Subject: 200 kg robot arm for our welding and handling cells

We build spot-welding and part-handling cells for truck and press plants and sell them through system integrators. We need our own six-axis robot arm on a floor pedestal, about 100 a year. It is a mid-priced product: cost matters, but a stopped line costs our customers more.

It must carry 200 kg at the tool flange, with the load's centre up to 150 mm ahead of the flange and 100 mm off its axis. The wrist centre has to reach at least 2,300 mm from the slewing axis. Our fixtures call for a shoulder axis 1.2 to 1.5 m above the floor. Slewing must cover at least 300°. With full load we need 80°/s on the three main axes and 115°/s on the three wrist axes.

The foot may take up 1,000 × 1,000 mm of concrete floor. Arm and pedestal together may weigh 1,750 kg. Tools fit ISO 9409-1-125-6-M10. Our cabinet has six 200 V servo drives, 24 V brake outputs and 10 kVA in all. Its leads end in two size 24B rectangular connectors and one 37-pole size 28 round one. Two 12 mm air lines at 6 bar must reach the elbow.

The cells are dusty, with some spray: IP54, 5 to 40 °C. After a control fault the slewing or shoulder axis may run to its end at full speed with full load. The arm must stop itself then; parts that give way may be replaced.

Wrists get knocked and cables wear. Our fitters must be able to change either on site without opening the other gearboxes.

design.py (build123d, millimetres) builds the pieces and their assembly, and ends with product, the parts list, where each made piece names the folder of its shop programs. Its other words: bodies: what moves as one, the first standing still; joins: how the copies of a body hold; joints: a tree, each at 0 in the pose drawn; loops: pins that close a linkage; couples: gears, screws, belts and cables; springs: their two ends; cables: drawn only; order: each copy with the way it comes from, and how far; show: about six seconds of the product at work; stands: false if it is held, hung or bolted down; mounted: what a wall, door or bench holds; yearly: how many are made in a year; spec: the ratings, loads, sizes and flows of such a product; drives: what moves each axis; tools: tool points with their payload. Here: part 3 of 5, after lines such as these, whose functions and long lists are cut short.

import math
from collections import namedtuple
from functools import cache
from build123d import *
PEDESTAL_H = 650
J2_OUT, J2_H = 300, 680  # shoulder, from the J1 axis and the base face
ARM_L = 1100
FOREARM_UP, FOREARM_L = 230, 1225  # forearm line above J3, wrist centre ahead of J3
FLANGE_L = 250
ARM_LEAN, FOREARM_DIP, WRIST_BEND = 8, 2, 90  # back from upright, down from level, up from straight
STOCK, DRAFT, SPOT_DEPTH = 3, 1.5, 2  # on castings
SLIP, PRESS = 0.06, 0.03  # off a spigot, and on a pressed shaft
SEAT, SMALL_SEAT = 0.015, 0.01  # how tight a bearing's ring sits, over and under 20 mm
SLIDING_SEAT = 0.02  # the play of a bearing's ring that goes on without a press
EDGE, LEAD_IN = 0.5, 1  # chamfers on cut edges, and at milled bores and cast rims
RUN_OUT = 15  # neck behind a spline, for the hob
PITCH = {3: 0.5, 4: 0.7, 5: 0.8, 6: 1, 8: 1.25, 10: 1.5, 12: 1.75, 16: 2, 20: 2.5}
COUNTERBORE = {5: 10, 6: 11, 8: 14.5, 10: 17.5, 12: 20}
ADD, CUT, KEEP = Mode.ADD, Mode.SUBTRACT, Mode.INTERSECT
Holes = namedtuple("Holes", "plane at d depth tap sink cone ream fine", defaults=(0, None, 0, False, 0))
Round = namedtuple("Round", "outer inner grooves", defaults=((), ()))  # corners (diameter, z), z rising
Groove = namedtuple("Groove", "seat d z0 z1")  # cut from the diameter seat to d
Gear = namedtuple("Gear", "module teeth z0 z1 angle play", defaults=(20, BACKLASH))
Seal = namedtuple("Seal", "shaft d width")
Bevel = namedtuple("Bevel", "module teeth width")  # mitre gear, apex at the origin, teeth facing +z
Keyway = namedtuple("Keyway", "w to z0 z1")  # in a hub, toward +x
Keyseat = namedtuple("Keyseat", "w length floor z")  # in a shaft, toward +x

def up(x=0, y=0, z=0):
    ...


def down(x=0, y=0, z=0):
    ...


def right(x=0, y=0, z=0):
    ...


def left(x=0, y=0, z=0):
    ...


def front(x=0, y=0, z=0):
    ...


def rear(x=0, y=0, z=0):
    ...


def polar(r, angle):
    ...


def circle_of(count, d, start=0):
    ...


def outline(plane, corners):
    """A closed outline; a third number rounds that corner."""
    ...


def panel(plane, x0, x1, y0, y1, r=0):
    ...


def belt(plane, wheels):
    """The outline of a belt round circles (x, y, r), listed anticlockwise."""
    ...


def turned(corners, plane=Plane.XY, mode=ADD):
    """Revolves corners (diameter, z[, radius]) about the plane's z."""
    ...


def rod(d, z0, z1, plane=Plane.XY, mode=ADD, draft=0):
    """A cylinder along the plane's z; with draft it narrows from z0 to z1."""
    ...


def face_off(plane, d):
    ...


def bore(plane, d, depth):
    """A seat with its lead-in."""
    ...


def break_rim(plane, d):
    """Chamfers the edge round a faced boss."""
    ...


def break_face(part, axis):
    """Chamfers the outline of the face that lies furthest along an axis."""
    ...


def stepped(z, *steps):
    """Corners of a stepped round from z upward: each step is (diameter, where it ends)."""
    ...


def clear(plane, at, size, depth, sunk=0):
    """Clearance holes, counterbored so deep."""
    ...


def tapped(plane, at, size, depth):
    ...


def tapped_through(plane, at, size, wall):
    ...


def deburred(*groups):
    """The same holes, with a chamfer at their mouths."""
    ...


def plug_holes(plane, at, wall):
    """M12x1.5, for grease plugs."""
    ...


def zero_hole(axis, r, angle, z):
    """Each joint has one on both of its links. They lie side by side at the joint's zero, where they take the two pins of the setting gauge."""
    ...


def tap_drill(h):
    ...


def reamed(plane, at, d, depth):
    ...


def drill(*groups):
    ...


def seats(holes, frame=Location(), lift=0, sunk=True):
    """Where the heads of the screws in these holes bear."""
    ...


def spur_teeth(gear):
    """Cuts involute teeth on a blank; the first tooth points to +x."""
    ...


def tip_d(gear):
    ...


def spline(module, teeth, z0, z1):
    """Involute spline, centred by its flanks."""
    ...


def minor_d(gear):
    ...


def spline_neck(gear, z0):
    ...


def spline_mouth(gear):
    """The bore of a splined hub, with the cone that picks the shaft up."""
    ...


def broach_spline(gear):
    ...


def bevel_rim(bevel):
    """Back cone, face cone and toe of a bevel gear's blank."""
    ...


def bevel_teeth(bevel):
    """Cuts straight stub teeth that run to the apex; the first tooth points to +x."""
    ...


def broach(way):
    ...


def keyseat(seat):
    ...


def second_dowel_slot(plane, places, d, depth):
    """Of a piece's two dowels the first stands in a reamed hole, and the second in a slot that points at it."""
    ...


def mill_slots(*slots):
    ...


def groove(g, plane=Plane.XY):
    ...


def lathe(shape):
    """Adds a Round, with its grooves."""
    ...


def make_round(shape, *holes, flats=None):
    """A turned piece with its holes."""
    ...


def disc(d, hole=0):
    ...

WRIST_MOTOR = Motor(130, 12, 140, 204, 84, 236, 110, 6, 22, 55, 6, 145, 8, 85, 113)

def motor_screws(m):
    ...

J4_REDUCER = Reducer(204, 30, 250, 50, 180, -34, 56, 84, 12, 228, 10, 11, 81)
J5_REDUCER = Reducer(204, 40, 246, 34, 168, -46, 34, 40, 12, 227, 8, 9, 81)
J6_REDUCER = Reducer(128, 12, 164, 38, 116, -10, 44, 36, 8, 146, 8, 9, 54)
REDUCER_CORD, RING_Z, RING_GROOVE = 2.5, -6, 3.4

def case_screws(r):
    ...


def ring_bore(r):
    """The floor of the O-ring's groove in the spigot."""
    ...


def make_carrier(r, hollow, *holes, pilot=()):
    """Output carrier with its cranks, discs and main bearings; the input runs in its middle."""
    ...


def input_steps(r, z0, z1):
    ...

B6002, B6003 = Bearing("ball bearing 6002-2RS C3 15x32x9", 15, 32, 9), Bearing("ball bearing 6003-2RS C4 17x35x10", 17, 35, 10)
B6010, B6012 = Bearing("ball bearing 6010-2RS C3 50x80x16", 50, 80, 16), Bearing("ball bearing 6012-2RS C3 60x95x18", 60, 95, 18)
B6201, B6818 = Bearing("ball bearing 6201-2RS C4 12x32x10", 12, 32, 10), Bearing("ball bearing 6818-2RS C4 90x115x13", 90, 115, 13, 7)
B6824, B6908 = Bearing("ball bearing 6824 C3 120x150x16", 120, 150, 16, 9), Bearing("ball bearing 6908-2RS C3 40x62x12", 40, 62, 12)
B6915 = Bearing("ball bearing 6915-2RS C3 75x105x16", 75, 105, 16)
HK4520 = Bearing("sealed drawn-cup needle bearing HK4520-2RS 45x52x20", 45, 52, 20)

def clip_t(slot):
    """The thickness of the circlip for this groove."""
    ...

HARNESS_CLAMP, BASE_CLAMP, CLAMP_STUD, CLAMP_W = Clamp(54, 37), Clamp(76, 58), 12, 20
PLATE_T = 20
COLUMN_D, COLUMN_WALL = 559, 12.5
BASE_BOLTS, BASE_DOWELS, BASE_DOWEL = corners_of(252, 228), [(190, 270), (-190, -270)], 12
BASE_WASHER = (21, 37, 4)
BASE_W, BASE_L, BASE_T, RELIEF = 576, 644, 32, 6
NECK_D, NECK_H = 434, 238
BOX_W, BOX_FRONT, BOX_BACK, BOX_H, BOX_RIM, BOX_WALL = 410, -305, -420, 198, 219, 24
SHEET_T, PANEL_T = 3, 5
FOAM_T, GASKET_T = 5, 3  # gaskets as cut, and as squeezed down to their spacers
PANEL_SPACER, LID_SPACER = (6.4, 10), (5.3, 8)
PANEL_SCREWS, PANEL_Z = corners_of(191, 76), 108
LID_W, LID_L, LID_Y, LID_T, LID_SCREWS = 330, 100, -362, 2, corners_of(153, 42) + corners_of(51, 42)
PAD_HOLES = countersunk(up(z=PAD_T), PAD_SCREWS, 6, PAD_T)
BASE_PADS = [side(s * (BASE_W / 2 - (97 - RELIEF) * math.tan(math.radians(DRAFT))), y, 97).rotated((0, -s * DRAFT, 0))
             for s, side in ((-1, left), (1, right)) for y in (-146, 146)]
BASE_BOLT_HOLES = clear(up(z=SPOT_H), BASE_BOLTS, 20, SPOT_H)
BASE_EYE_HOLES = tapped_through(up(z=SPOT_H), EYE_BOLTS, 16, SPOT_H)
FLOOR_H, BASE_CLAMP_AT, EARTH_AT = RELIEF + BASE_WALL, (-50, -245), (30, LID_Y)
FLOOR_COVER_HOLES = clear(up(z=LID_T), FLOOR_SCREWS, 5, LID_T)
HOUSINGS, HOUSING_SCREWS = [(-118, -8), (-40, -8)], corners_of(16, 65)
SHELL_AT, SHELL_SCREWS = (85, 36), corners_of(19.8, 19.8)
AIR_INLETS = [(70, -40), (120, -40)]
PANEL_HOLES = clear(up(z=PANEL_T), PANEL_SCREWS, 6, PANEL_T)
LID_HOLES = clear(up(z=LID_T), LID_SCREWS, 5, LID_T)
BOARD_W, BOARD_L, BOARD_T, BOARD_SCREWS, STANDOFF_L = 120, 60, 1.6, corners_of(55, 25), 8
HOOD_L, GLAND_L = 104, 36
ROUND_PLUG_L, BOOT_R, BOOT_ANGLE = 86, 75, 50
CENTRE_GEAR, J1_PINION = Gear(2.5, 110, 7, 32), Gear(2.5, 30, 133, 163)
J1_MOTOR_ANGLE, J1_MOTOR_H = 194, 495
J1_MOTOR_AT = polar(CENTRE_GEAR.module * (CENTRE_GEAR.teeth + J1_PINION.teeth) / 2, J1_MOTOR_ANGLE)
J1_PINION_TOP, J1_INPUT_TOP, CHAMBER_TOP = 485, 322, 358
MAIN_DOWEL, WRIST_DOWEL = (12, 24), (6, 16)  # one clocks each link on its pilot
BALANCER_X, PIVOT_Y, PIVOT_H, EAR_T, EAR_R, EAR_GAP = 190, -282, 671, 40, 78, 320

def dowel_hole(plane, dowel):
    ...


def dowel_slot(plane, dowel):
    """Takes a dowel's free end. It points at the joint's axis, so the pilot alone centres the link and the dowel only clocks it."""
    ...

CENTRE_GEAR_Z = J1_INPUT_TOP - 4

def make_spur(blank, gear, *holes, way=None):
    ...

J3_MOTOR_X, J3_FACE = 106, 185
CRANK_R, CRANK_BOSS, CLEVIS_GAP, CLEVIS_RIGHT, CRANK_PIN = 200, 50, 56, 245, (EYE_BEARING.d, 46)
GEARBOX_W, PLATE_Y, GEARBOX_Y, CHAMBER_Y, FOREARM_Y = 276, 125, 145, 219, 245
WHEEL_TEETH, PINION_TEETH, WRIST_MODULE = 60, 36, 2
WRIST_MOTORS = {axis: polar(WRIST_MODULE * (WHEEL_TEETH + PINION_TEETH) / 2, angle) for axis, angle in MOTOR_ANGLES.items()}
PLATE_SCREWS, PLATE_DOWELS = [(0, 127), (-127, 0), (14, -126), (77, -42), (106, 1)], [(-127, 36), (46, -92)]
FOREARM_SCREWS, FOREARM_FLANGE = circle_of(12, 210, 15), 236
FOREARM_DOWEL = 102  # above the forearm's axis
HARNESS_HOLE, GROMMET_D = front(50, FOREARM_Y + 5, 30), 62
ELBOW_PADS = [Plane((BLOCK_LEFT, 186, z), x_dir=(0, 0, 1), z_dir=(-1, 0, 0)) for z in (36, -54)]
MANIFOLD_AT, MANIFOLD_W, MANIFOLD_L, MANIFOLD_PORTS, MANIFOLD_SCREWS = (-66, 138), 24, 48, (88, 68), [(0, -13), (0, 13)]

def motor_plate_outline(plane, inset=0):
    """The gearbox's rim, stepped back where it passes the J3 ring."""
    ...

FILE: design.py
def make_manifold():
    """Two push-in ports behind, each open to an outlet for the tool's valves ahead."""
    with BuildPart() as part:
        extrude(panel(Plane.XY, -MANIFOLD_W / 2, MANIFOLD_W / 2, -19, 19, 3), MANIFOLD_L)
        for x in MANIFOLD_PORTS:
            rod(12, -MANIFOLD_W, MANIFOLD_W, right(z=J3_MOTOR_X - STOCK - x), CUT)
        drill(clear(up(z=MANIFOLD_L), MANIFOLD_SCREWS, 5, MANIFOLD_L))
    return part.part


def make_grommet():
    """Closes round the harness and its insert."""
    return make_round(Round(stepped(-19, (GROMMET_D + 0.6, 1.5), (GROMMET_D + 14, 6)), stepped(-19, (HARNESS_CLAMP.bore, 6))))


def gearbox_seat(plane):
    """What is faced for the motor plate."""
    h = GEARBOX_W / 2
    return outline(plane, [(-h - 12, -h - 1), (89, -h - 1, 8), (89, -11), (h + 12, -11), (h + 12, h + 16), (-h - 12, h + 16)])


# z = 0 is the face toward the gearbox; the motors stand on the other.
MOTOR_PLATE_T = GEARBOX_Y - PLATE_Y
# The inner shaft's bearing lies between a shoulder and a circlip, and a cap closes the bore behind it.
PLATE_SHOULDER, END_CAP = 2, (B6002.outside, 7)
INNER_CLIP = Groove(B6002.outside, 33.7, PLATE_SHOULDER + B6002.width, PLATE_SHOULDER + B6002.width + 1.3)
MOTOR_PLATE_SCREWS = clear(up(z=MOTOR_PLATE_T), PLATE_SCREWS, 8, MOTOR_PLATE_T, 9)
MOTOR_PLATE_SLOT = second_dowel_slot(down(), [(x, -y) for x, y in PLATE_DOWELS], 8, 11)
MOTOR_PLATE_HOLES = [MOTOR_PLATE_SCREWS, reamed(up(z=MOTOR_PLATE_T), PLATE_DOWELS[:1], 8, MOTOR_PLATE_T + 2),
                     tapped_through(up(z=MOTOR_PLATE_T), [(x + u, y + v) for x, y in WRIST_MOTORS.values() for u, v in motor_screws(WRIST_MOTOR)], 8, MOTOR_PLATE_T)]


def make_motor_plate():
    with BuildPart() as part:
        extrude(motor_plate_outline(Plane.XY), MOTOR_PLATE_T)
        break_face(part, Axis.Z)
        for x, y in WRIST_MOTORS.values():
            bore(up(x, y, MOTOR_PLATE_T), WRIST_MOTOR.spigot, MOTOR_PLATE_T)
        bore(up(z=MOTOR_PLATE_T), B6002.outside, MOTOR_PLATE_T - PLATE_SHOULDER)
        rod(B6002.outside - 4, 0, PLATE_SHOULDER, mode=CUT)
        groove(INNER_CLIP)
        mill_slots(MOTOR_PLATE_SLOT)
        drill(*MOTOR_PLATE_HOLES)
    return part.part


# Wrist drive. z is the elbow's y: three spur pairs, one behind the other, and three shafts, one inside the other.
# The shafts get their wheels on the bench, and go in from behind as one pack. They are located at the elbow alone:
# their front ends slide in splines, so that the forearm may grow with heat, and the wrist comes off on the J4 reducer's screws.
PINION_FOOT, PINION_HUB = 134, 44
WHEELS = {axis: Gear(WRIST_MODULE, WHEEL_TEETH, z, z + 14) for axis, z in (("J6", 149), ("J5", 171), ("J4", 197))}
PINIONS = {axis: Gear(WRIST_MODULE, PINION_TEETH, wheel.z0 - 1, wheel.z1 + 1) for axis, wheel in WHEELS.items()}
PINION_SET = tapped_through(left(-PINION_HUB / 2, 0, PINION_FOOT + 7), [(0, 0)], 6, 11)
WHEEL_D = tip_d(WHEELS["J4"])
FOREARM_END = 868
OUTER_D, MIDDLE_D, INNER_D = (65, B6908.outside, 50), (HK4520.d, B6908.d, 31), (28, 25)  # outside, wheel's seat, bore
J4_HUB_END, J4_BEARING_Y, MIDDLE_BEARING_Y = 277, FOREARM_Y - 4 - B6915.width, WHEELS["J4"].z0 + 6
OUTER_START, MIDDLE_START, INNER_STEP, J5_HUB_END = MIDDLE_BEARING_Y + B6908.width, 169, 166, 194
INNER_BEARING_Y = GEARBOX_Y - PLATE_SHOULDER - B6002.width
OUTER_END, MIDDLE_END, INNER_END, END_GAP = FOREARM_END + 2, FOREARM_L - 132, FOREARM_L - 137, 2
# Their lengths differ, so that they enter one after the other.
OUTER_SPLINE, MIDDLE_SPLINE, INNER_SPLINE = spline(1, 60, OUTER_END - 32, OUTER_END), spline(1, 42, MIDDLE_END - 26, MIDDLE_END), spline(0.7, 21, INNER_END - 22, INNER_END)
# Lip seals close the gearbox toward the dry forearm: one on the J4 wheel's hub, and one in each gap between the shafts.
FOREARM_SEAL, MIDDLE_SEAL, INNER_SEAL = Seal(72, 95, 10), Seal(MIDDLE_D[0], 52, 4), Seal(INNER_D[0], 35, 4)
SEAL_TRACK, TRACK_HRC = 14, 55  # each lip on the drive shafts runs on a hardened and ground track, at least so wide and so hard
J4_WHEEL_CLIP = Groove(B6915.d, 72, J4_BEARING_Y + B6915.width, J4_BEARING_Y + B6915.width + 2.65)
MIDDLE_CLIP = Groove(B6908.outside, 65, MIDDLE_BEARING_Y - 2.15, MIDDLE_BEARING_Y)
J6_WHEEL_BORE, J5_WHEEL_BORE = INNER_D[1] - SMALL_SEAT, MIDDLE_D[1] - SEAT  # keyed, and pressed on cold
# A spline drives the outer shaft. It enters first, and clocks the land that is pressed in 18 mm ahead of the bearing, where it can't swell the journal.
WHEEL_SPLINE = spline(1, 58, OUTER_START + 1, OUTER_START + 29)
WHEEL_SOCKET, WHEEL_NECK, OUTER_PRESS_D = WHEEL_SPLINE._replace(z0=OUTER_START), spline_neck(WHEEL_SPLINE, WHEEL_SPLINE.z1), OUTER_D[1] + PRESS
J6_WHEEL_BLANK = Round(stepped(GEARBOX_Y + 1, (40, WHEELS["J6"].z0), (WHEEL_D, WHEELS["J6"].z1), (40, INNER_STEP)), stepped(GEARBOX_Y + 1, (J6_WHEEL_BORE, INNER_STEP)))
J5_WHEEL_BLANK = Round(stepped(MIDDLE_START, (60, WHEELS["J5"].z0), (WHEEL_D, WHEELS["J5"].z1), (56, J5_HUB_END)), stepped(MIDDLE_START, (J5_WHEEL_BORE, J5_HUB_END)))
J4_WHEEL_BLANK = Round([*stepped(WHEELS["J4"].z0, (WHEEL_D, WHEELS["J4"].z1), (84, J4_BEARING_Y), (B6915.d + SEAT, J4_WHEEL_CLIP.z0 + 7), (FOREARM_SEAL.shaft, J4_HUB_END - 5)),
                        (FOREARM_SEAL.shaft - 3, J4_HUB_END)],
                       [*stepped(WHEELS["J4"].z0, (OUTER_D[1], OUTER_START), (minor_d(WHEEL_SOCKET), WHEEL_SOCKET.z1 - 2)), *stepped(WHEEL_SOCKET.z1 + 1, (OUTER_D[1], J4_HUB_END))],
                       [J4_WHEEL_CLIP, MIDDLE_CLIP])
J6_WHEEL_WAY, J5_WHEEL_WAY = Keyway(8, INNER_D[1] / 2 + 2.3, GEARBOX_Y + 1, INNER_STEP), Keyway(8, MIDDLE_D[1] / 2 + 2.3, MIDDLE_START, J5_HUB_END)
INNER_SEAT, MIDDLE_SEAT = (Keyseat(8, 18, d[1] / 2 - 3, z) for d, z in ((INNER_D, 155.5), (MIDDLE_D, 184.5)))
OUTER_NECK, MIDDLE_NECK, INNER_NECK = (spline_neck(s, s.z0 - RUN_OUT) for s in (OUTER_SPLINE, MIDDLE_SPLINE, INNER_SPLINE))
# Cones behind the necks lead the seals' lips on.
OUTER_SHAFT = Round([*stepped(WHEEL_SPLINE.z0, (WHEEL_NECK.seat, WHEEL_NECK.z1)), *stepped(WHEEL_NECK.z1 + 2, (OUTER_PRESS_D, J4_HUB_END), (OUTER_D[0], OUTER_NECK.z0 - 3)),
                     *stepped(OUTER_NECK.z0, (OUTER_NECK.seat, OUTER_END))],
                    stepped(WHEEL_SPLINE.z0, (MIDDLE_SEAL.d, WHEEL_SPLINE.z0 + MIDDLE_SEAL.width), (OUTER_D[2], OUTER_END - HK4520.width), (HK4520.outside - SEAT, OUTER_END)), [WHEEL_NECK, OUTER_NECK])
MIDDLE_SHAFT = Round([*stepped(MIDDLE_START, (MIDDLE_D[1] + SEAT, OUTER_START), (MIDDLE_D[0], MIDDLE_NECK.z0 - 2)), *stepped(MIDDLE_NECK.z0, (MIDDLE_NECK.seat, MIDDLE_END))],
                     stepped(MIDDLE_START, (INNER_SEAL.d, MIDDLE_START + INNER_SEAL.width), (MIDDLE_D[2], MIDDLE_END)), [MIDDLE_NECK])
# The screw in the inner shaft's end clamps the bearing's inner ring against the shoulder.
INNER_START, INNER_WASHER = INNER_BEARING_Y + 0.5, (6.4, 18, 1.6)
INNER_SHAFT = Round([*stepped(INNER_START, (B6002.d + SMALL_SEAT, INNER_BEARING_Y + B6002.width), (19, GEARBOX_Y), (INNER_D[1] + SEAT, INNER_STEP), (INNER_D[0], INNER_NECK.z0 - 8)),
                     *stepped(INNER_NECK.z0 - 3, (INNER_D[0] - 3, INNER_NECK.z0 - 2), (INNER_NECK.seat, INNER_END))], grooves=[INNER_NECK])
INNER_THREAD = tapped(down(z=INNER_START), [(0, 0)], 6, 12)


def pinion_blank(axis):
    gear = PINIONS[axis]
    inner = stepped(PINION_FOOT, (WRIST_MOTOR.shaft, gear.z1)) if axis == "J6" else stepped(PINION_FOOT, (WRIST_MOTOR.shaft, 180), (30, gear.z1))
    return Round(stepped(PINION_FOOT, (PINION_HUB, gear.z0), (tip_d(gear), gear.z1)), inner)


def pinion_way(axis):
    return Keyway(WRIST_MOTOR.key, WRIST_MOTOR.shaft / 2 + 2.8, PINION_FOOT, min(PINIONS[axis].z1, 180))


def make_wrist_pinion(axis):
    return make_spur(pinion_blank(axis), PINIONS[axis], PINION_SET, way=pinion_way(axis))


def make_j4_wheel():
    with BuildPart() as part:
        lathe(J4_WHEEL_BLANK)
        spur_teeth(WHEELS["J4"])
        broach_spline(WHEEL_SOCKET._replace(z1=J4_HUB_END))
    return part.part


def make_j5_wheel():
    return make_spur(J5_WHEEL_BLANK, WHEELS["J5"], way=J5_WHEEL_WAY)


def make_j6_wheel():
    return make_spur(J6_WHEEL_BLANK, WHEELS["J6"], way=J6_WHEEL_WAY)


def make_shaft(shape, teeth, seat, *holes):
    with BuildPart() as part:
        lathe(shape)
        spur_teeth(teeth)
        keyseat(seat)
        drill(*holes)
    return part.part


def make_outer_shaft():
    with BuildPart() as part:
        lathe(OUTER_SHAFT)
        spur_teeth(WHEEL_SPLINE)
        spur_teeth(OUTER_SPLINE)
    return part.part


def make_middle_shaft():
    return make_shaft(MIDDLE_SHAFT, MIDDLE_SPLINE, MIDDLE_SEAT)


def make_inner_shaft():
    return make_shaft(INNER_SHAFT, INNER_SPLINE, INNER_SEAT, INNER_THREAD)


# ================================================================ forearm: z from its root face; +y is up
FOREARM_LENGTH, FOREARM_T, TUBE_D, BELL_D, FOREARM_WALL = FOREARM_END - FOREARM_Y, 20, (152, 160), 262, 11
FOREARM_PADS = [335, 478]
ROOT_BORE, ROOT_SEAL_Z = FOREARM_SEAL.d - 2 * STOCK, 4  # as cast, and where the gearbox's seal begins
FOREARM_ROOT_HOLES = clear(up(z=FOREARM_T), FOREARM_SCREWS, 10, FOREARM_T)
# A wall with a lip seal on the outer shaft closes the J4 reducer's grease chamber, which has an inlet and an outlet.
J4_SEAL, BULKHEAD_Z, BULKHEAD_T, BULKHEAD_BORE = Seal(OUTER_D[0], 85, 10), FOREARM_LENGTH - 50, 16, OUTER_D[0] + 2
FOREARM_PLUGS = [plug_holes(Plane((*polar(BELL_D / 2, a), BULKHEAD_Z + 13), x_dir=(0, 0, 1), z_dir=polar(1, a)), [(0, 0)], 32) for a in (120, 240)]
FOREARM_HOLES = [*FOREARM_PLUGS, dowel_hole(down(0, FOREARM_DOWEL), WRIST_DOWEL), zero_hole(up(), BELL_D / 2, 180, FOREARM_LENGTH - 12),
                 FOREARM_ROOT_HOLES, tapped(up(z=FOREARM_LENGTH), case_screws(J4_REDUCER), 10, 24),
                 *(tapped(front(0, 96, z), [(0, 0)], 8, 14) for z in FOREARM_PADS)]  # for a tool's dress pack


@cache
def forearm_pattern():
    end = FOREARM_LENGTH + STOCK
    with BuildPart() as part:
        turned([(0, -4 - STOCK), (B6915.outside + 8, -4 - STOCK), (B6915.outside + 12, -STOCK), (FOREARM_FLANGE + 2 * STOCK, -STOCK), (FOREARM_FLANGE + 2 * STOCK, FOREARM_T + 1.5),
                (178, FOREARM_T + 3), (TUBE_D[0], 60, 60), (TUBE_D[1], 488, 20), (178, 500, 10), (BELL_D, 575, 12), (BELL_D, end), (0, end)])
        for z in FOREARM_PADS:
            rod(46, 70, 96, front(z=z), draft=15)
    return part.part


@cache
def forearm_core():
    seat, hole, back = J4_REDUCER.spigot - 2 * STOCK, BULKHEAD_BORE - 2 * STOCK, BULKHEAD_Z - BULKHEAD_T
    with BuildPart() as part:
        turned([(0, -4 - STOCK), (ROOT_BORE, -4 - STOCK), (ROOT_BORE, 20, 6), (TUBE_D[0] - 2 * FOREARM_WALL, 42, 20), (TUBE_D[1] - 2 * FOREARM_WALL, 495, 30),
                (seat, back - 10, 8), (seat, back, 6), (hole, back), (hole, BULKHEAD_Z), (seat, BULKHEAD_Z, 4), (seat, FOREARM_LENGTH + STOCK), (0, FOREARM_LENGTH + STOCK)])
    return part.part


# What the lathe leaves of the root: pilot, face, rim, the seat of the screws and the step inside it.
ROOT_STEP_D, ROOT_STEP_Z = 184, FOREARM_T + 3
FOREARM_ROOT = [(0, -4), (B6915.outside - SLIP - 1, -4), (B6915.outside - SLIP, -3.5), (B6915.outside - SLIP, 0), (FOREARM_FLANGE - 2, 0), (FOREARM_FLANGE, 1),
                (FOREARM_FLANGE, FOREARM_T - LEAD_IN), (FOREARM_FLANGE - 2 * LEAD_IN, FOREARM_T), (ROOT_STEP_D, FOREARM_T),
                (ROOT_STEP_D, ROOT_STEP_Z - LEAD_IN), (ROOT_STEP_D - 4 * LEAD_IN, ROOT_STEP_Z + LEAD_IN)]


def make_forearm():
    with BuildPart() as part:
        add(forearm_pattern())
        add(forearm_core(), mode=CUT)
        turned([*FOREARM_ROOT, (300, FOREARM_T + 5), (300, -20), (0, -20)], mode=CUT)
        bore(down(z=-4), FOREARM_SEAL.d, 4 + ROOT_SEAL_Z + FOREARM_SEAL.width)
        face_off(up(z=FOREARM_LENGTH), BELL_D + 10)
        break_rim(up(z=FOREARM_LENGTH), BELL_D)
        bore(up(z=FOREARM_LENGTH), J4_REDUCER.spigot, J4_REDUCER.depth + 2)
        bore(up(z=BULKHEAD_Z), J4_SEAL.d, J4_SEAL.width)
        rod(BULKHEAD_BORE, BULKHEAD_Z - BULKHEAD_T, BULKHEAD_Z, mode=CUT)
        drill(*FOREARM_HOLES)
    return part.part


# ================================================================ wrist: origin at its centre, y along the forearm, z toward the flange
J4_OUTPUT = FOREARM_END + J4_REDUCER.nose - FOREARM_L
BODY_BACK, BODY_FLANGE, BODY_LEFT, BODY_RIGHT = J4_OUTPUT - 5, 202, -66, 58
CARTRIDGE_D, CARTRIDGE_NOSE, CARTRIDGE_FLANGE, SLEEVE_D, J5_PILOT = 92, 90, (120, 8), 60, 100
# The cartridge is screwed to the floor of a recess, clear of the J4 carrier, and lies in two lands, the front one round its bearings.
CARTRIDGE_SEAT, CARTRIDGE_SCREWS, REAR_LAND_END, NOSE_LAND = J4_OUTPUT + 14, circle_of(6, 108), -246, (-84, -42)
J4_DOWEL, J5_DOWEL = 72, -67  # above J4's axis, and below J5's
WRIST_BOLTS, J5_BOLTS, SLEEVE_SCREWS = circle_of(8, 144, 22.5), circle_of(8, 134, 22.5), circle_of(4, 73, 45)
WRIST_BODY_HOLES = [tapped(rear(y=J4_OUTPUT), WRIST_BOLTS, 10, 23), tapped(left(BODY_LEFT), J5_BOLTS, 10, 23), tapped(right(BODY_RIGHT), SLEEVE_SCREWS, 5, 11),
                    tapped(rear(y=CARTRIDGE_SEAT), CARTRIDGE_SCREWS, 5, 14)]
WRIST_PLUGS = [plug_holes(seat, [(0, 0)], 20) for seat in (up(12, 0, 67), front(12, 67, 0))]  # inlet and outlet of J5 and the bevels
PLUG_BOSS, PLUG_SPOT = 28, 20  # the plugs seal on faced bosses here, and on spot faces in the bending housing
WRIST_SLOTS = [dowel_slot(seat, WRIST_DOWEL) for seat in (rear(0, J4_OUTPUT, J4_DOWEL), left(BODY_LEFT, 0, J5_DOWEL))]
WRIST_PINS = [zero_hole(front(), BODY_FLANGE / 2, 180, BODY_BACK + 20), zero_hole(right(), 80, -90, BODY_LEFT + 20)]


@cache
def wrist_body_pattern():
    with BuildPart() as part:
        turned([(0, BODY_BACK - STOCK), (BODY_FLANGE, BODY_BACK - STOCK), (BODY_FLANGE, -268, 6), (130, -258, 16), (116, -90), (116, 0), (0, 0)], front())
        turned([(0, BODY_LEFT - STOCK), (160, BODY_LEFT - STOCK), (160, -32, 8), (130, -10, 20), (126, BODY_RIGHT + STOCK, 6), (0, BODY_RIGHT + STOCK)], right())
        for plug in WRIST_PLUGS:
            rod(PLUG_BOSS, -10, STOCK, plug.plane, draft=12)
    return part.part


@cache
def wrist_body_core():
    with BuildPart() as part:
        turned([(0, BODY_BACK - STOCK), (CARTRIDGE_D - 4, BODY_BACK - STOCK), (CARTRIDGE_D - 4, REAR_LAND_END - 4), (96, REAR_LAND_END + 4),
                (96, NOSE_LAND[0] - 14), (CARTRIDGE_NOSE - 4, NOSE_LAND[0] + 6), (CARTRIDGE_NOSE - 4, -24, 6), (0, -24)], front())
        turned([(0, BODY_LEFT - STOCK), (J5_PILOT - 5, BODY_LEFT - STOCK), (J5_PILOT - 5, 38, 8), (SLEEVE_D - 4, 38), (SLEEVE_D - 4, BODY_RIGHT + STOCK), (0, BODY_RIGHT + STOCK)], right())
    return part.part

def make_wrist_body():
    with BuildPart() as part:
        add(wrist_body_pattern())
        add(wrist_body_core(), mode=CUT)
        face_off(rear(y=BODY_BACK), BODY_FLANGE + 10)
        bore(rear(y=BODY_BACK), J4_REDUCER.carrier, J4_OUTPUT - BODY_BACK)
        bore(rear(y=J4_OUTPUT), CARTRIDGE_FLANGE[0] + 1, CARTRIDGE_SEAT - J4_OUTPUT)
        bore(rear(y=CARTRIDGE_SEAT), CARTRIDGE_D, REAR_LAND_END + 2 - CARTRIDGE_SEAT)
        rod(CARTRIDGE_NOSE, REAR_LAND_END, NOSE_LAND[1], front(), CUT)
        face_off(left(BODY_LEFT), 170)
        bore(left(BODY_LEFT), J5_PILOT, 8)
        face_off(right(BODY_RIGHT), 136)
        bore(right(BODY_RIGHT), SLEEVE_D, 22)
        for plug in WRIST_PLUGS:
            face_off(plug.plane, PLUG_BOSS)
        mill_slots(*WRIST_SLOTS)
        drill(*WRIST_BODY_HOLES, *WRIST_PLUGS, *WRIST_PINS)
    return part.part


# Mitre gears: the large pair bends the wrist, the two small pairs turn the flange.
BIG_BEVEL, SMALL_BEVEL = Bevel(3, 26, 12), Bevel(3, 18, 10)
BIG_BACK, BIG_FACE, SMALL_BACK, SMALL_FACE = bevel_rim(BIG_BEVEL)[0][1], bevel_rim(BIG_BEVEL)[3][1], bevel_rim(SMALL_BEVEL)[0][1], bevel_rim(SMALL_BEVEL)[3][1]
J5_SHOULDER, NEST_TOP, SLEEVE_IN, SLEEVE_OUT, SPUR_X = -50, -39, 38, 94, (100, 114)
SHIM = 0.5  # behind one gear of each pair at least; chosen on assembly, it sets the backlash
J5_STUB, J6_STUB, BEVEL_HUB, FLANGE_BEVEL_HUB = 20, 17, -58, -40
# Each pinion's bearings lie between a shoulder and a circlip; its splined coupling is pressed on behind them, and holds the inner rings.
# The small bevels' bearings stand 46 mm apart: the front one takes 1.9 kN at J6's peak torque, and lasts 11000 h at its rating.
BEVEL_SPACER_L = SLEEVE_OUT - SLEEVE_IN - 2 * B6003.width
J5_COLLAR, J6_COLLAR = J5_SHOULDER - 2 * B6010.width, NEST_TOP - 2 * B6003.width - BEVEL_SPACER_L
J5_SPLINE = MIDDLE_SPLINE._replace(z0=MIDDLE_END + END_GAP - FOREARM_L, z1=J5_COLLAR - 16 - RUN_OUT)
J6_SPLINE = INNER_SPLINE._replace(z0=INNER_END + END_GAP - FOREARM_L, z1=J6_COLLAR - 10 - RUN_OUT)
J5_NECK, J6_NECK = (spline_neck(s, s.z1) for s in (J5_SPLINE, J6_SPLINE))
NECK_CLIP, NEST_CLIP = Groove(B6010.outside, 83.5, J5_SHOULDER, J5_SHOULDER + 2.65), Groove(B6003.outside, 37, NEST_TOP, NEST_TOP + 1.6)
J5_PINION_BLANK = Round([*stepped(J5_SPLINE.z0, (J5_NECK.seat, J5_NECK.z1), (B6010.d + SEAT, J5_SHOULDER + SHIM), (58, BIG_BACK)), *bevel_rim(BIG_BEVEL)],
                        stepped(J5_SPLINE.z0, (MIDDLE_D[2], J6_COLLAR), (B6003.outside - SMALL_SEAT, BIG_FACE)), [J5_NECK, NEST_CLIP])
J5_SOCKET, J6_SOCKET = (shaft._replace(z0=shaft.z0 - FOREARM_L, z1=pinion.z1 + 2) for shaft, pinion in ((MIDDLE_SPLINE, J5_SPLINE), (INNER_SPLINE, J6_SPLINE)))
J5_COUPLING = Round(stepped(J5_SOCKET.z0, (58, J5_COLLAR)), [*spline_mouth(J5_SOCKET), *stepped(J5_SOCKET.z1, (B6010.d - PRESS, J5_COLLAR))])
J6_COUPLING = Round(stepped(J6_SOCKET.z0, (26, J6_COLLAR - 2), (22.5, J6_COLLAR)), [*spline_mouth(J6_SOCKET), *stepped(J6_SOCKET.z1, (B6003.d - SEAT, J6_COLLAR))])
J5_BEVEL_BLANK = Round([*stepped(BEVEL_HUB, (40, BIG_BACK)), *bevel_rim(BIG_BEVEL)], stepped(BEVEL_HUB, (J5_STUB, BIG_FACE)))
J6_PINION_BLANK = Round([*stepped(J6_SPLINE.z0, (J6_NECK.seat, J6_NECK.z1), (B6003.d + SMALL_SEAT, NEST_TOP + SHIM), (22, SMALL_BACK)), *bevel_rim(SMALL_BEVEL)], grooves=[J6_NECK])
# The thread in the cross shaft's end draws the side gear on; its screw then clamps gear, inner rings, spacer and shim against the shoulder.
CROSS_END = 0.5 - SPUR_X[1]
CROSS_THREAD, CROSS_WASHER = tapped(down(z=CROSS_END), [(0, 0)], 6, 16), (6.4, 24, 2)
CROSS_BEVEL_BLANK = Round([*stepped(CROSS_END, (B6003.d + SMALL_SEAT, SHIM - SLEEVE_IN), (22, SMALL_BACK)), *bevel_rim(SMALL_BEVEL)])
FLANGE_BEVEL_BLANK = Round([*stepped(FLANGE_BEVEL_HUB, (34, SMALL_BACK)), *bevel_rim(SMALL_BEVEL)], stepped(FLANGE_BEVEL_HUB, (J6_STUB, SMALL_FACE)))
J5_BEVEL_WAY, FLANGE_BEVEL_WAY = Keyway(6, J5_STUB / 2 + 2.8, BEVEL_HUB, BIG_FACE), Keyway(5, J6_STUB / 2 + 2.3, FLANGE_BEVEL_HUB, SMALL_FACE)
CROSS_SEAT = Keyseat(5, 16, B6003.d / 2 - 3, -104)


def make_bevel(blank, bevel, *holes, way=None, seat=None, teeth=None):
    with BuildPart() as part:
        lathe(blank)
        bevel_teeth(bevel)
        if way:
            broach(way)
        if seat:
            keyseat(seat)
        if teeth:
            spur_teeth(teeth)
        drill(*holes)
    return part.part


def make_j5_bevel_pinion():
    return make_bevel(J5_PINION_BLANK, BIG_BEVEL, teeth=J5_SPLINE)


def make_coupling(blank, socket):
    with BuildPart() as part:
        lathe(blank)
        broach_spline(socket)
    return part.part


def make_j5_coupling():
    return make_coupling(J5_COUPLING, J5_SOCKET)


def make_j6_coupling():
    return make_coupling(J6_COUPLING, J6_SOCKET)


def make_j5_bevel():
    return make_bevel(J5_BEVEL_BLANK, BIG_BEVEL, way=J5_BEVEL_WAY)


def make_j6_bevel_pinion():
    return make_bevel(J6_PINION_BLANK, SMALL_BEVEL, teeth=J6_SPLINE)


@cache
def make_cross_bevel():
    return make_bevel(CROSS_BEVEL_BLANK, SMALL_BEVEL, CROSS_THREAD, seat=CROSS_SEAT)


def make_flange_bevel():
    return make_bevel(FLANGE_BEVEL_BLANK, SMALL_BEVEL, way=FLANGE_BEVEL_WAY)


# Bearing carriers and the spur train under the side cover; z is the wrist's y for the cartridge, its x for the others.
CARTRIDGE_BACK, CARTRIDGE_END = CARTRIDGE_SEAT - CARTRIDGE_FLANGE[1], J5_SHOULDER + 6
CARTRIDGE = Round(stepped(CARTRIDGE_BACK, (CARTRIDGE_FLANGE[0], CARTRIDGE_SEAT), (CARTRIDGE_D - 2 * SLIP, REAR_LAND_END), (CARTRIDGE_NOSE - SLIP / 2, CARTRIDGE_END)),
                  stepped(CARTRIDGE_BACK, (74, J5_COLLAR), (B6010.outside, CARTRIDGE_END)), [NECK_CLIP])
CARTRIDGE_HOLES = clear(down(z=CARTRIDGE_BACK), CARTRIDGE_SCREWS, 5, CARTRIDGE_FLANGE[1])
# The reducer's main bearings locate J5. The pivot bearing only steadies the fork: its inner ring slides on the plain sleeve (g6), and floats there.
PIVOT_BEARING_X, PIVOT_SEAL = 79, Seal(B6818.d, B6818.outside, 9)
SLEEVE_BORE = stepped(SLEEVE_IN, (B6003.outside, SLEEVE_IN + B6003.width), (31, SLEEVE_OUT - B6003.width), (B6003.outside, SLEEVE_OUT))
PIVOT_SLEEVE = Round([*stepped(SLEEVE_IN, (SLEEVE_D - SLIP / 2, BODY_RIGHT)), (B6818.d - 3, BODY_RIGHT), *stepped(BODY_RIGHT + 4, (B6818.d - SLIDING_SEAT, SLEEVE_OUT))], SLEEVE_BORE)
UPPER_SLEEVE = Round(stepped(SLEEVE_IN, (SLEEVE_D - SLIP / 2, SLEEVE_OUT - 6), (84, SLEEVE_OUT)), SLEEVE_BORE)
PIVOT_SLEEVE_HOLES, UPPER_SLEEVE_HOLES = clear(up(z=SLEEVE_OUT), SLEEVE_SCREWS, 5, SLEEVE_OUT - BODY_RIGHT), clear(up(z=SLEEVE_OUT), SLEEVE_SCREWS, 5, 6)
SIDE_GEAR = Gear(2.5, 26, *SPUR_X)
IDLER_Z = SIDE_GEAR.module * SIDE_GEAR.teeth
UPPER_Z = 2 * IDLER_Z
SIDE_HUB = SLEEVE_OUT + 2  # a spacer lies between it and the bearing's inner ring
SIDE_GEAR_BLANK = Round(stepped(SIDE_HUB, (32, SPUR_X[0]), (tip_d(SIDE_GEAR), SPUR_X[1])), stepped(SIDE_HUB, (B6003.d, SPUR_X[1])))
SIDE_GEAR_WAY = Keyway(5, B6003.d / 2 + 2.3, SIDE_HUB, SPUR_X[1])
IDLER_BLANK = Round(stepped(SPUR_X[0], (tip_d(SIDE_GEAR), SPUR_X[1])), stepped(SPUR_X[0], (28, SPUR_X[1] - B6201.width), (B6201.outside - SMALL_SEAT, SPUR_X[1])))


def make_cartridge():
    return make_round(CARTRIDGE, CARTRIDGE_HOLES)


def make_pivot_sleeve():
    return make_round(PIVOT_SLEEVE, PIVOT_SLEEVE_HOLES)


def make_upper_sleeve():
    return make_round(UPPER_SLEEVE, UPPER_SLEEVE_HOLES)


@cache
def make_side_gear():
    return make_spur(SIDE_GEAR_BLANK, SIDE_GEAR, way=SIDE_GEAR_WAY)


def make_idler():
    return make_spur(IDLER_BLANK, SIDE_GEAR)


# The bending housing: a fork round the wrist body.
PIVOT_BORE = B6818.outside - PRESS  # N7, for aluminium; the housing is warmed to take the bearing
J5_FACE, FORK_LEFT, FORK_RIGHT, SIDE_FACE, RING_R, J6_FACE, CROWN_D = -112, -70, 62, 96, 133, 184, 178
# One bore, open toward the reducer's seat, takes the pivot bearing between a shoulder and a circlip, and then the lip seal of the side gears' chamber.
PIVOT_MOUTH, PIVOT_SHOULDER_D, PIVOT_DEPTH = left(FORK_RIGHT), 108, PIVOT_BEARING_X + B6818.width - FORK_RIGHT
PIVOT_CLIP, PIVOT_SEAL_X = Groove(B6818.outside, 117.2, PIVOT_BEARING_X - 2.65, PIVOT_BEARING_X), FORK_RIGHT + 11
SIDE_WHEELS = [(0, 0, 80), (0, UPPER_Z - 5, 58)]
SIDE_SCREWS, SIDE_DOWELS = [(0, -70), (-68, -12), (68, -12), (-56, 70), (56, 70), (-42, 152), (42, 152)], [(-64, 30), (54, 104)]
HAND_LEFT, HAND_RIGHT, HAND_TOP = left(J5_FACE), right(SIDE_FACE), up(z=J6_FACE)
J5_BLIND, J5_THROUGH = case_screws(J5_REDUCER)[:6], case_screws(J5_REDUCER)[6:]  # the upper ones lie under the bridge
HAND_HOLES = [tapped_through(HAND_LEFT, J5_THROUGH, 8, FORK_LEFT - J5_FACE), tapped(HAND_LEFT, J5_BLIND, 8, 18),
              tapped(HAND_TOP, case_screws(J6_REDUCER), 8, 18),
              tapped(HAND_RIGHT, SIDE_SCREWS, 5, 14), reamed(HAND_RIGHT, SIDE_DOWELS, 5, 9), tapped(right(SLEEVE_OUT - 6, 0, UPPER_Z), SLEEVE_SCREWS, 5, 12)]
# The through threads are countersunk where they leave the ring's drafted inner face.
HAND_EXITS = [Holes(right(FORK_LEFT - abs(x) * math.tan(math.radians(1)), -x, y), [(0, 0)], tap_drill(HAND_HOLES[0]), 3, cone=8 + 2 * EDGE) for x, y in J5_THROUGH]
HAND_PLUGS = [plug_holes(side(-50, s * (80 - SPOT_DEPTH), UPPER_Z + 24), [(0, 0)], 58 - SPOT_DEPTH) for s, side in ((1, front), (-1, rear))]  # inlet and outlet of J6 and the upper bevels
HAND_PINS = [zero_hole(right(), RING_R, 0, FORK_LEFT - 16), zero_hole(up(), CROWN_D / 2, 90, J6_FACE - 10)]


def cheek(face, x0, x1):
    """A slab of the fork between x0 and x1, thinning away from the parting at y = 0."""
    lean = 150 * math.tan(math.radians(1))
    with BuildPart() as part:
        extrude(right(x0) * face, x1 - x0)
        extrude(outline(up(z=-150), [(x0, 0), (x0 + lean, -150), (x1 - lean, -150), (x1, 0), (x1 - lean, 150), (x0 + lean, 150)]), 400, mode=KEEP)
    return part.part


@cache
def hand_pattern():
    top = J6_FACE + STOCK
    with BuildPart() as part:
        add(cheek(disc(2 * RING_R), J5_FACE - STOCK - 2, FORK_LEFT))
        add(cheek(outline(Plane.XY, [(-118, 50), (118, 50), (78, 140, 120), (56, top), (-56, top), (-78, 140, 120)]), J5_FACE + 10, FORK_LEFT - 1))
        add(cheek(belt(Plane.XY, SIDE_WHEELS), FORK_RIGHT, SIDE_FACE + STOCK + 1))
        add(cheek(outline(Plane.XY, [(0, 80, 30), (80, 137, 20), (80, top), (-80, top), (-80, 137, 20)]), FORK_LEFT - 10, FORK_RIGHT + 10))
        turned([(0, 140), (CROWN_D - 30, 140), (CROWN_D, 158, 12), (CROWN_D, top), (0, top)])
    return part.part


@cache
def hand_cores():
    """The ring's bore, the pivot's bore, and the chamber of the upper bevel pair."""
    with BuildPart() as part:
        rod(J5_REDUCER.spigot - 2 * STOCK, J5_FACE - STOCK - 2, FORK_LEFT + 1, right())
        rod(100, FORK_RIGHT, SIDE_FACE + STOCK + 1, right())
        turned([(0, -62), (68, -62, 14), (68, 34), (SLEEVE_D - 4, 36), (SLEEVE_D - 4, SIDE_FACE + STOCK + 1), (0, SIDE_FACE + STOCK + 1)], right(z=UPPER_Z))
        turned([(0, UPPER_Z), (66, UPPER_Z), (70, 171 + STOCK), (J6_REDUCER.spigot - 2 * STOCK, 171 + STOCK), (J6_REDUCER.spigot - 2 * STOCK, J6_FACE + STOCK), (0, J6_FACE + STOCK)])
    return part.part


def make_bending_housing():
    with BuildPart() as part:
        add(hand_pattern())
        add(hand_cores(), mode=CUT)
        face_off(HAND_LEFT, 2 * RING_R + 10)
        break_rim(HAND_LEFT, 2 * RING_R)
        bore(HAND_LEFT, J5_REDUCER.spigot, FORK_LEFT - J5_FACE + 1)
        face_off(HAND_TOP, 2 * RING_R)
        break_face(part, Axis.Z)
        bore(HAND_TOP, J6_REDUCER.spigot, J6_REDUCER.depth + 1)
        face_off(HAND_RIGHT, 4 * RING_R)
        break_face(part, Axis.X)
        rod(PIVOT_SHOULDER_D, FORK_RIGHT, SIDE_FACE, right(), CUT)
        bore(PIVOT_MOUTH, PIVOT_BORE, PIVOT_DEPTH)
        groove(PIVOT_CLIP, right())
        bore(right(SIDE_FACE, 0, UPPER_Z), 85, SIDE_FACE - SLEEVE_OUT + 6)
        bore(right(SLEEVE_OUT - 6, 0, UPPER_Z), SLEEVE_D, SLEEVE_OUT - 6 - 34)
        for plug in HAND_PLUGS:
            face_off(plug.plane, PLUG_SPOT)
        drill(*HAND_HOLES, *HAND_PLUGS, *HAND_PINS)
        drill(*HAND_EXITS)
    return part.part


# z = 0 is the side cover's joint face.
SIDE_COVER_T, SIDE_POCKET, IDLER_SOCKET = 37, 19, 12
SIDE_POCKET_WHEELS = [(0, 0, 56), (0, UPPER_Z, 42)]
SIDE_COVER_SCREWS = clear(up(z=SIDE_COVER_T), SIDE_SCREWS, 5, SIDE_COVER_T, 6)
SIDE_COVER_PINS = [(x, -y) for x, y in SIDE_DOWELS]
SIDE_COVER_DOWEL, SIDE_COVER_SLOT = reamed(down(), SIDE_COVER_PINS[:1], 5, 9), second_dowel_slot(down(), SIDE_COVER_PINS, 5, 8)
IDLER_PIN_HOLE = reamed(down(z=SIDE_POCKET), [(0, -IDLER_Z)], B6201.d, IDLER_SOCKET)
SIDE_COVER_PLUGS = plug_holes(up(z=SIDE_COVER_T), [(0, -44), (0, UPPER_Z + 27)], SIDE_COVER_T - SIDE_POCKET)
# Its head shuts the pin in between housing and cover
IDLER_PIN = Round(stepped(SIDE_FACE + 0.5, (17, SPUR_X[1] - B6201.width), (B6201.d + SMALL_SEAT, SIDE_FACE + SIDE_POCKET + IDLER_SOCKET - 1)))
SIDE_COVER_EDGE, SCREW_ROOM = 3, (28, 6)
SCREW_ROOMS = [down(0, y, SIDE_POCKET) for y in (0, UPPER_Z)]  # over the cross shafts' screws


def make_side_cover():
    with BuildPart() as part:
        extrude(belt(Plane.XY, SIDE_WHEELS), SIDE_COVER_T)
        fillet(part.edges().group_by(Axis.Z)[-1], SIDE_COVER_EDGE)
        extrude(belt(Plane.XY, SIDE_POCKET_WHEELS), SIDE_POCKET, mode=CUT)
        for room in SCREW_ROOMS:
            rod(SCREW_ROOM[0], -SCREW_ROOM[1], 0, room, CUT)
        mill_slots(SIDE_COVER_SLOT)
        drill(SIDE_COVER_SCREWS, SIDE_COVER_DOWEL, IDLER_PIN_HOLE, SIDE_COVER_PLUGS)
    return part.part


def make_idler_pin():
    return make_round(IDLER_PIN)


J5_COVER_T, J5_COVER_SCREWS = 22, circle_of(6, 194)
J5_COVER = Round([(214, 0), (214, 14), (200, J5_COVER_T)], [(172, 0), (172, 13), (0, 13), (0, J5_COVER_T)])
J5_COVER_HOLES = clear(up(z=J5_COVER_T), J5_COVER_SCREWS, 6, J5_COVER_T, 12)
J5_CASE_THREADS = [tapped(up(z=J5_REDUCER.thick), J5_COVER_SCREWS, 6, 13)]
J5_CARRIER_HOLES = clear(up(z=J5_REDUCER.nose), J5_BOLTS, 10, J5_REDUCER.nose - J5_REDUCER.back)
J4_CARRIER_HOLES = clear(down(z=J4_REDUCER.back), WRIST_BOLTS, 10, J4_REDUCER.nose - J4_REDUCER.back)


def make_j5_cover():
    return make_round(J5_COVER, J5_COVER_HOLES)


def make_j4_carrier():
    """Its main bearing allows a tilting moment of 2450 N m, and 4900 in an emergency stop. The full load puts 1380 on it at rest,
    or 1870 with its centre 250 mm off the flange; the controller sets its accelerations by the load's data."""
    return make_carrier(J4_REDUCER, None, J4_CARRIER_HOLES, dowel_hole(up(0, J4_DOWEL, J4_REDUCER.nose), WRIST_DOWEL))


def make_j5_carrier():
    r = J5_REDUCER
    return make_carrier(r, None, J5_CARRIER_HOLES, dowel_hole(down(0, J5_DOWEL, r.back), WRIST_DOWEL), pilot=stepped(r.back - 6, (J5_PILOT - SLIP, r.back)))


def make_j4_input():
    """The reducer's hollow centre gear, splined for the outer shaft."""
    socket, top = OUTER_SPLINE._replace(z0=OUTER_SPLINE.z0 - FOREARM_END, z1=OUTER_END + END_GAP - FOREARM_END), J4_REDUCER.thick - 10
    return make_coupling(Round(input_steps(J4_REDUCER, socket.z0, top), [*spline_mouth(socket), *stepped(socket.z1, (OUTER_D[0], top))]), socket)


J6_OUTPUT = J6_FACE + J6_REDUCER.nose
TOOL_FLANGE = Round(stepped(J6_OUTPUT - 4, (160, FLANGE_L)), [(J6_REDUCER.carrier, J6_OUTPUT - 4), (J6_REDUCER.carrier, J6_OUTPUT), (0, J6_OUTPUT), (0, FLANGE_L - 8), (80, FLANGE_L - 8), (80, FLANGE_L)])
FLANGE_SCREWS, J6_DOWEL = circle_of(12, 100, 15), -50
FLANGE_SCREW_HOLES = clear(up(z=FLANGE_L), FLANGE_SCREWS, 8, FLANGE_L - J6_OUTPUT, 9)._replace(cone=COUNTERBORE[8] + 2 * EDGE)
TOOL_HOLES = [tapped(up(z=FLANGE_L), circle_of(6, 125, 0), 10, 14), reamed(up(z=FLANGE_L), [polar(62.5, 90)], 10, 12)]
FLANGE_HOLES = [FLANGE_SCREW_HOLES, *deburred(*TOOL_HOLES), zero_hole(up(), 80, 90, J6_OUTPUT + 4)]
FLANGE_SLOT = dowel_slot(down(0, J6_DOWEL, J6_OUTPUT), WRIST_DOWEL)
J6_CARRIER_THREADS = [tapped(up(z=J6_REDUCER.nose), FLANGE_SCREWS, 8, 20)]


def make_tool_flange():
    with BuildPart() as part:
        lathe(TOOL_FLANGE)
        mill_slots(FLANGE_SLOT)
        drill(*FLANGE_HOLES)
    return part.part


# ================================================================ where the links stand
BASE = Pos(0, 0, PEDESTAL_H)
ARM = BASE * Pos(0, J2_OUT, J2_H) * Rot(ARM_LEAN, 0, 0)
ELBOW = ARM * Pos(0, 0, ARM_L) * Rot(-ARM_LEAN - FOREARM_DIP, 0, 0)
WRIST = ELBOW * Pos(0, FOREARM_L, FOREARM_UP)
PIVOT, CRANK = (BASE * Pos(BALANCER_X, PIVOT_Y, PIVOT_H)).position, (ARM * Pos(BALANCER_X, -CRANK_R, 0)).position
CRANK_SPAN = CRANK - PIVOT
CAN, ROD = (Plane(at, x_dir=(1, 0, 0), z_dir=CRANK_SPAN).location for at in (PIVOT, CRANK))


# ================================================================ every piece: what it is, and the body and place of each copy
WHITE, BLACK, STEEL, DARK = "white paint", "black paint", "steel", "blackened steel"
IRON, GEAR_STEEL = "ductile iron", "case-hardening steel 16MnCr5"
LIGHT_CAST = "aluminium A356"  # heat-treated to T6 at the foundry
MILD, C45, ALLOY, BRONZE, RUBBER = "mild steel S235", "steel C45", "alloy steel 42CrMo4", "phosphor bronze", "rubber EPDM"
PIECES, COPIES = {}, {}


def on(body, *places):
    return [(body, place.location if isinstance(place, Plane) else place) for place in places]


def made(name, material, finish, copies, **more):
    PIECES[name], COPIES[name] = {"folder": name.lower().replace(" ", "_"), "material": material, "finish": finish, **more}, copies


def bought(name, sold_as, copies, finish=None, material=None, grams=None, **more):
    given = {"finish": finish, "material": material, "grams": grams, **more}
    PIECES[name], COPIES[name] = {"bought": sold_as, **{k: v for k, v in given.items() if v}}, copies


def thread(male, d, pitch, plane, z0, z1, x=0, y=0):
    return {"male": male, "d": d, "pitch": pitch, "from": list(plane.from_local_coords((x, y, z0))), "to": list(plane.from_local_coords((x, y, z1)))}


def threads(groups):
    return [thread(False, h.d, PITCH[h.d], h.plane, 0, -h.tap, x, y) for h in groups for x, y in h.at]


SCREWS, WASHERS = {}, {}


# Socket screws are class 12.9, set in threadlocker, which also seals those whose holes open into a grease chamber.
# The flat joints round the grease chambers are laid in face sealant. Neither is drawn
def screws(name, size, length, copies, head="cap", finish=DARK):
    standard = {"cap": "ISO4762", "button": "ISO7380", "countersunk": "ISO10642", "set": "ISO4026"}[head]
    SCREWS[name] = (size, length, head)
    bought(name, f"{standard} M{size}x{length}", copies, finish)


def dog_screws(name, dog, body, frame, holes):
    bought(name, f"dog-point set screw ISO 4028 M{dog.size}x{dog.length}", on(body, *(at(frame, h.plane.offset(dog.length - dog.point)) for h in holes)), DARK, ALLOY,
           round(0.004 * dog.size**2 * dog.length), threads=[thread(True, dog.size, PITCH[dog.size], Plane.XY, 0, dog.point - dog.length)])


def dowels(name, d, length, copies):
    bought(name, f"ISO2338 {d}x{length}", copies)


def circlip(name, slot, body, frame, series=None):
    """It lies against the bearing, on the side of the groove that the frame's z leaves."""
    series = series or ("DIN 471" if slot.d < slot.seat else "DIN 472")
    grams = round(0.035 * slot.seat * abs(slot.d - slot.seat) * clip_t(slot))
    bought(name, f"circlip {series} {slot.seat}x{clip_t(slot):g}", on(body, frame), DARK, "spring steel", grams, flexible=True)


def lip_seal(name, sold_as, seal, copies):
    bought(name, f"{sold_as} {seal.shaft}x{seal.d}x{seal.width} NBR", copies, "black rubber", "rubber NBR", round(0.0013 * (seal.d**2 - seal.shaft**2) * seal.width))


def dowel_at(frame, dowel, x, y, z):
    """Half in each of the two pieces."""
    return frame * Pos(x, y, z - dowel[1] / 2)


def washers(name, sold_as, hole, d, thickness, copies):
    WASHERS[name] = (hole, d, thickness)
    bought(name, f"{sold_as} {round(hole)}x{d:g}x{thickness:g}", copies, STEEL, C45, round(0.0062 * (d * d - hole * hole) * thickness, 1))


def bearing(name, b, shafts, housings, places):
    """Inner rings turn with the bodies in shafts, outer rings stand in those in housings."""
    for ring, bodies, share in (("inner", shafts, 0.3), ("outer", housings, 0.7)):
        grams = round(share * 0.0042 * (b.outside**2 - b.d**2) * b.width)
        bought(f"{name} {ring}", b.name, list(zip(bodies, places)), STEEL, "bearing steel 100Cr6", grams)


def o_ring(name, d, cord, copies):
    bought(name, f"ORING {d:g}x{cord:g}", copies)


def reducer(axis, r, sold_as, grams, case, carrier, shaft, case_threads=(), carrier_threads=(), shaft_threads=(), rings=(RING_Z,)):
    bought(f"{axis} reducer case", sold_as, on(*case), "#3a3d42 steel", ALLOY, grams[0], threads=threads(case_threads))
    bought(f"{axis} reducer carrier", sold_as, on(*carrier), "#3a3d42 steel", ALLOY, grams[1], threads=threads(carrier_threads))
    bought(f"{axis} reducer input", sold_as, on(*shaft), STEEL, GEAR_STEEL, grams[2], threads=threads(shaft_threads))
    o_ring(f"{axis} reducer ring", ring_bore(r), REDUCER_CORD, on(case[0], *(case[1] * Pos(0, 0, z) for z in rings)))


def at(frame, plane):
    return frame * plane.location


# pedestal and base
PANEL = at(BASE, rear(0, BOX_BACK - GASKET_T, PANEL_Z))
PANEL_FACE = PANEL * Pos(0, 0, PANEL_T)
LID = at(BASE, up(0, LID_Y, BOX_H + GASKET_T))
EARTH = BASE * Pos(*EARTH_AT, FLOOR_H)
BOARD = at(LID, down(z=LID_T - STANDOFF_L))
HOODS = [PANEL_FACE * Pos(x, y) for x, y in HOUSINGS]
SHELL = PANEL_FACE * Pos(*SHELL_AT)
PADS = on("base", *(at(BASE, p) for p in BASE_PADS)) + on("elbow", *(at(ELBOW, p) for p in ELBOW_PADS))
made("Foot plate", MILD, WHITE, on("base", Location()))
made("Column", MILD, WHITE, on("base", Pos(0, 0, PLATE_T)))
made("Top plate", MILD, WHITE, on("base", Pos(0, 0, PEDESTAL_H - PLATE_T)))
made("Gusset", MILD, WHITE, on("base", *(at(Rot(0, 0, a), rear(COLUMN_D / 2, PLATE_T / 2, PLATE_T)) for a in (45, 135, 225, 315))))
made("Base", IRON, WHITE, on("base", BASE))
dowels("Base dowel", BASE_DOWEL, 30, on("base", *(BASE * Pos(x, y, -16) for x, y in BASE_DOWELS)))
FLOOR_COVER, UNDER_PLATE = at(BASE, down(z=RELIEF)), [at(BASE, down(x, y, -PLATE_T)) for x, y in BASE_BOLTS]
made("Floor cover", MILD, WHITE, on("base", FLOOR_COVER))
screws("Floor screw", 5, 10, on("base", *seats(FLOOR_COVER_HOLES, FLOOR_COVER)), "button")
washers("Base washer", "hardened washer DIN 6916", *BASE_WASHER, on("base", *seats(BASE_BOLT_HOLES, BASE), *UNDER_PLATE))
screws("Base bolt", 20, 80, on("base", *seats(BASE_BOLT_HOLES, BASE, BASE_WASHER[2])))
bought("Base nut", "ISO4032 M20", on("base", *(p * Pos(0, 0, BASE_WASHER[2]) for p in UNDER_PLATE)), WHITE)  # class 12
bought("Eye bolt", "lifting eye bolt DIN 580 M16", on("base", *(p * Rot(0, 0, a) for p, a in zip(seats(BASE_EYE_HOLES, BASE), (45, -45, 25, -25)))),
       "zinc steel", C45, 280, threads=[thread(True, 16, PITCH[16], Plane.XY, 0, -27)])
made("Bracket pad", MILD, DARK, PADS)
screws("Pad screw", 6, 16, [(body, p) for body, pad in PADS for p in seats(PAD_HOLES, pad, -0.1)], "countersunk")
made("Panel gasket", "foam", "black rubber", on("base", PANEL * Pos(0, 0, -(GASKET_T + FOAM_T) / 2)))  # closed-cell EPDM
washers("Panel spacer", "spacer sleeve", *PANEL_SPACER, GASKET_T, on("base", *(PANEL * Pos(x, y, -GASKET_T) for x, y in PANEL_SCREWS)))
made("Connector panel", MILD, WHITE, on("base", PANEL))
screws("Panel screw", 6, 20, on("base", *seats(PANEL_HOLES, PANEL)))
POWER_CONNECTOR = "heavy-duty connector size 24B, modular insert with 9 poles of 40 A, 6 of 16 A and earth, with hood and M40 gland"
SIGNAL_CONNECTOR = "circular connector size 28, 37 poles, socket and plug"
bought("Bulkhead housing", POWER_CONNECTOR, on("base", *HOODS), "grey paint", "aluminium A380", 420)
bought("Connector hood", POWER_CONNECTOR, on("base", *HOODS), "grey paint", "aluminium A380", 520)
bought("Hood gland", POWER_CONNECTOR, on("base", *HOODS), "white plastic", "PA6", 50)
bought("Encoder socket", SIGNAL_CONNECTOR, on("base", SHELL), "#6b6636 paint", "aluminium A380", 90)
bought("Encoder trunk plug", SIGNAL_CONNECTOR, on("base", SHELL), "#6b6636 paint", "aluminium A380", 160)
HOOD_BOOTS, SHELL_BOOT = [hood * Pos(0, 0, HOOD_L + GLAND_L) for hood in HOODS], SHELL * Pos(0, 0, ROUND_PLUG_L)
bought("Hood boot", POWER_CONNECTOR, on("base", *HOOD_BOOTS), "black plastic", "PVC", 25)
bought("Trunk plug boot", SIGNAL_CONNECTOR, on("base", SHELL_BOOT), "black plastic", "PVC", 18)
screws("Connector screw", 4, 8, on("base", *(h * Pos(x, y, 4) for h in HOODS for x, y in HOUSING_SCREWS), *(SHELL * Pos(x, y, 3) for x, y in SHELL_SCREWS)))
bought("Air inlet", "bulkhead push-in union M20x1 for 12 mm hose", on("base", *(PANEL_FACE * Pos(x, y) for x, y in AIR_INLETS)), "nickel", "brass C360", 50,
       threads=[thread(True, 20, 1, Plane.XY, 0, -22)])
bought("Air inlet nut", "lock nut M20x1", on("base", *(at(PANEL, down(x, y)) for x, y in AIR_INLETS)), "nickel", "brass C360", 8, threads=[thread(False, 20, 1, Plane.XY, 0, 5)])
bought("Earth lug", "ring cable lug M8, 16 mm2", on("base", EARTH), "nickel", "copper", 6)
screws("Earth screw", 8, 12, on("base", EARTH * Pos(0, 0, 1.5)), finish="zinc steel")
made("Lid gasket", "foam", "black rubber", on("base", LID * Pos(0, 0, -(GASKET_T + FOAM_T) / 2)))  # closed-cell EPDM
washers("Lid spacer", "spacer sleeve", *LID_SPACER, GASKET_T, on("base", *(LID * Pos(x, y, -GASKET_T) for x, y in LID_SCREWS)))
made("Box lid", MILD, WHITE, on("base", LID))
screws("Lid screw", 5, 12, on("base", *seats(LID_HOLES, LID)), "button")
bought("Stand off", f"STANDOFF M3x{STANDOFF_L}", on("base", *(at(LID, down(x, y, LID_T)) for x, y in BOARD_SCREWS)))
made("Battery board", "FR4", "green", on("base", BOARD))
screws("Board screw", 3, 6, on("base", *(BOARD * Pos(x, y, BOARD_T) for x, y in BOARD_SCREWS)))

# J1
J1 = at(BASE, up(z=NECK_H))
J1_GEAR = BASE * Pos(0, 0, CENTRE_GEAR_Z) * Rot(0, 0, J1_MOTOR_ANGLE + 180 / CENTRE_GEAR.teeth)
J1_DRIVE = BASE * Plane((*J1_MOTOR_AT, J1_PINION_TOP), x_dir=(*polar(-1, J1_MOTOR_ANGLE), 0), z_dir=(0, 0, -1)).location
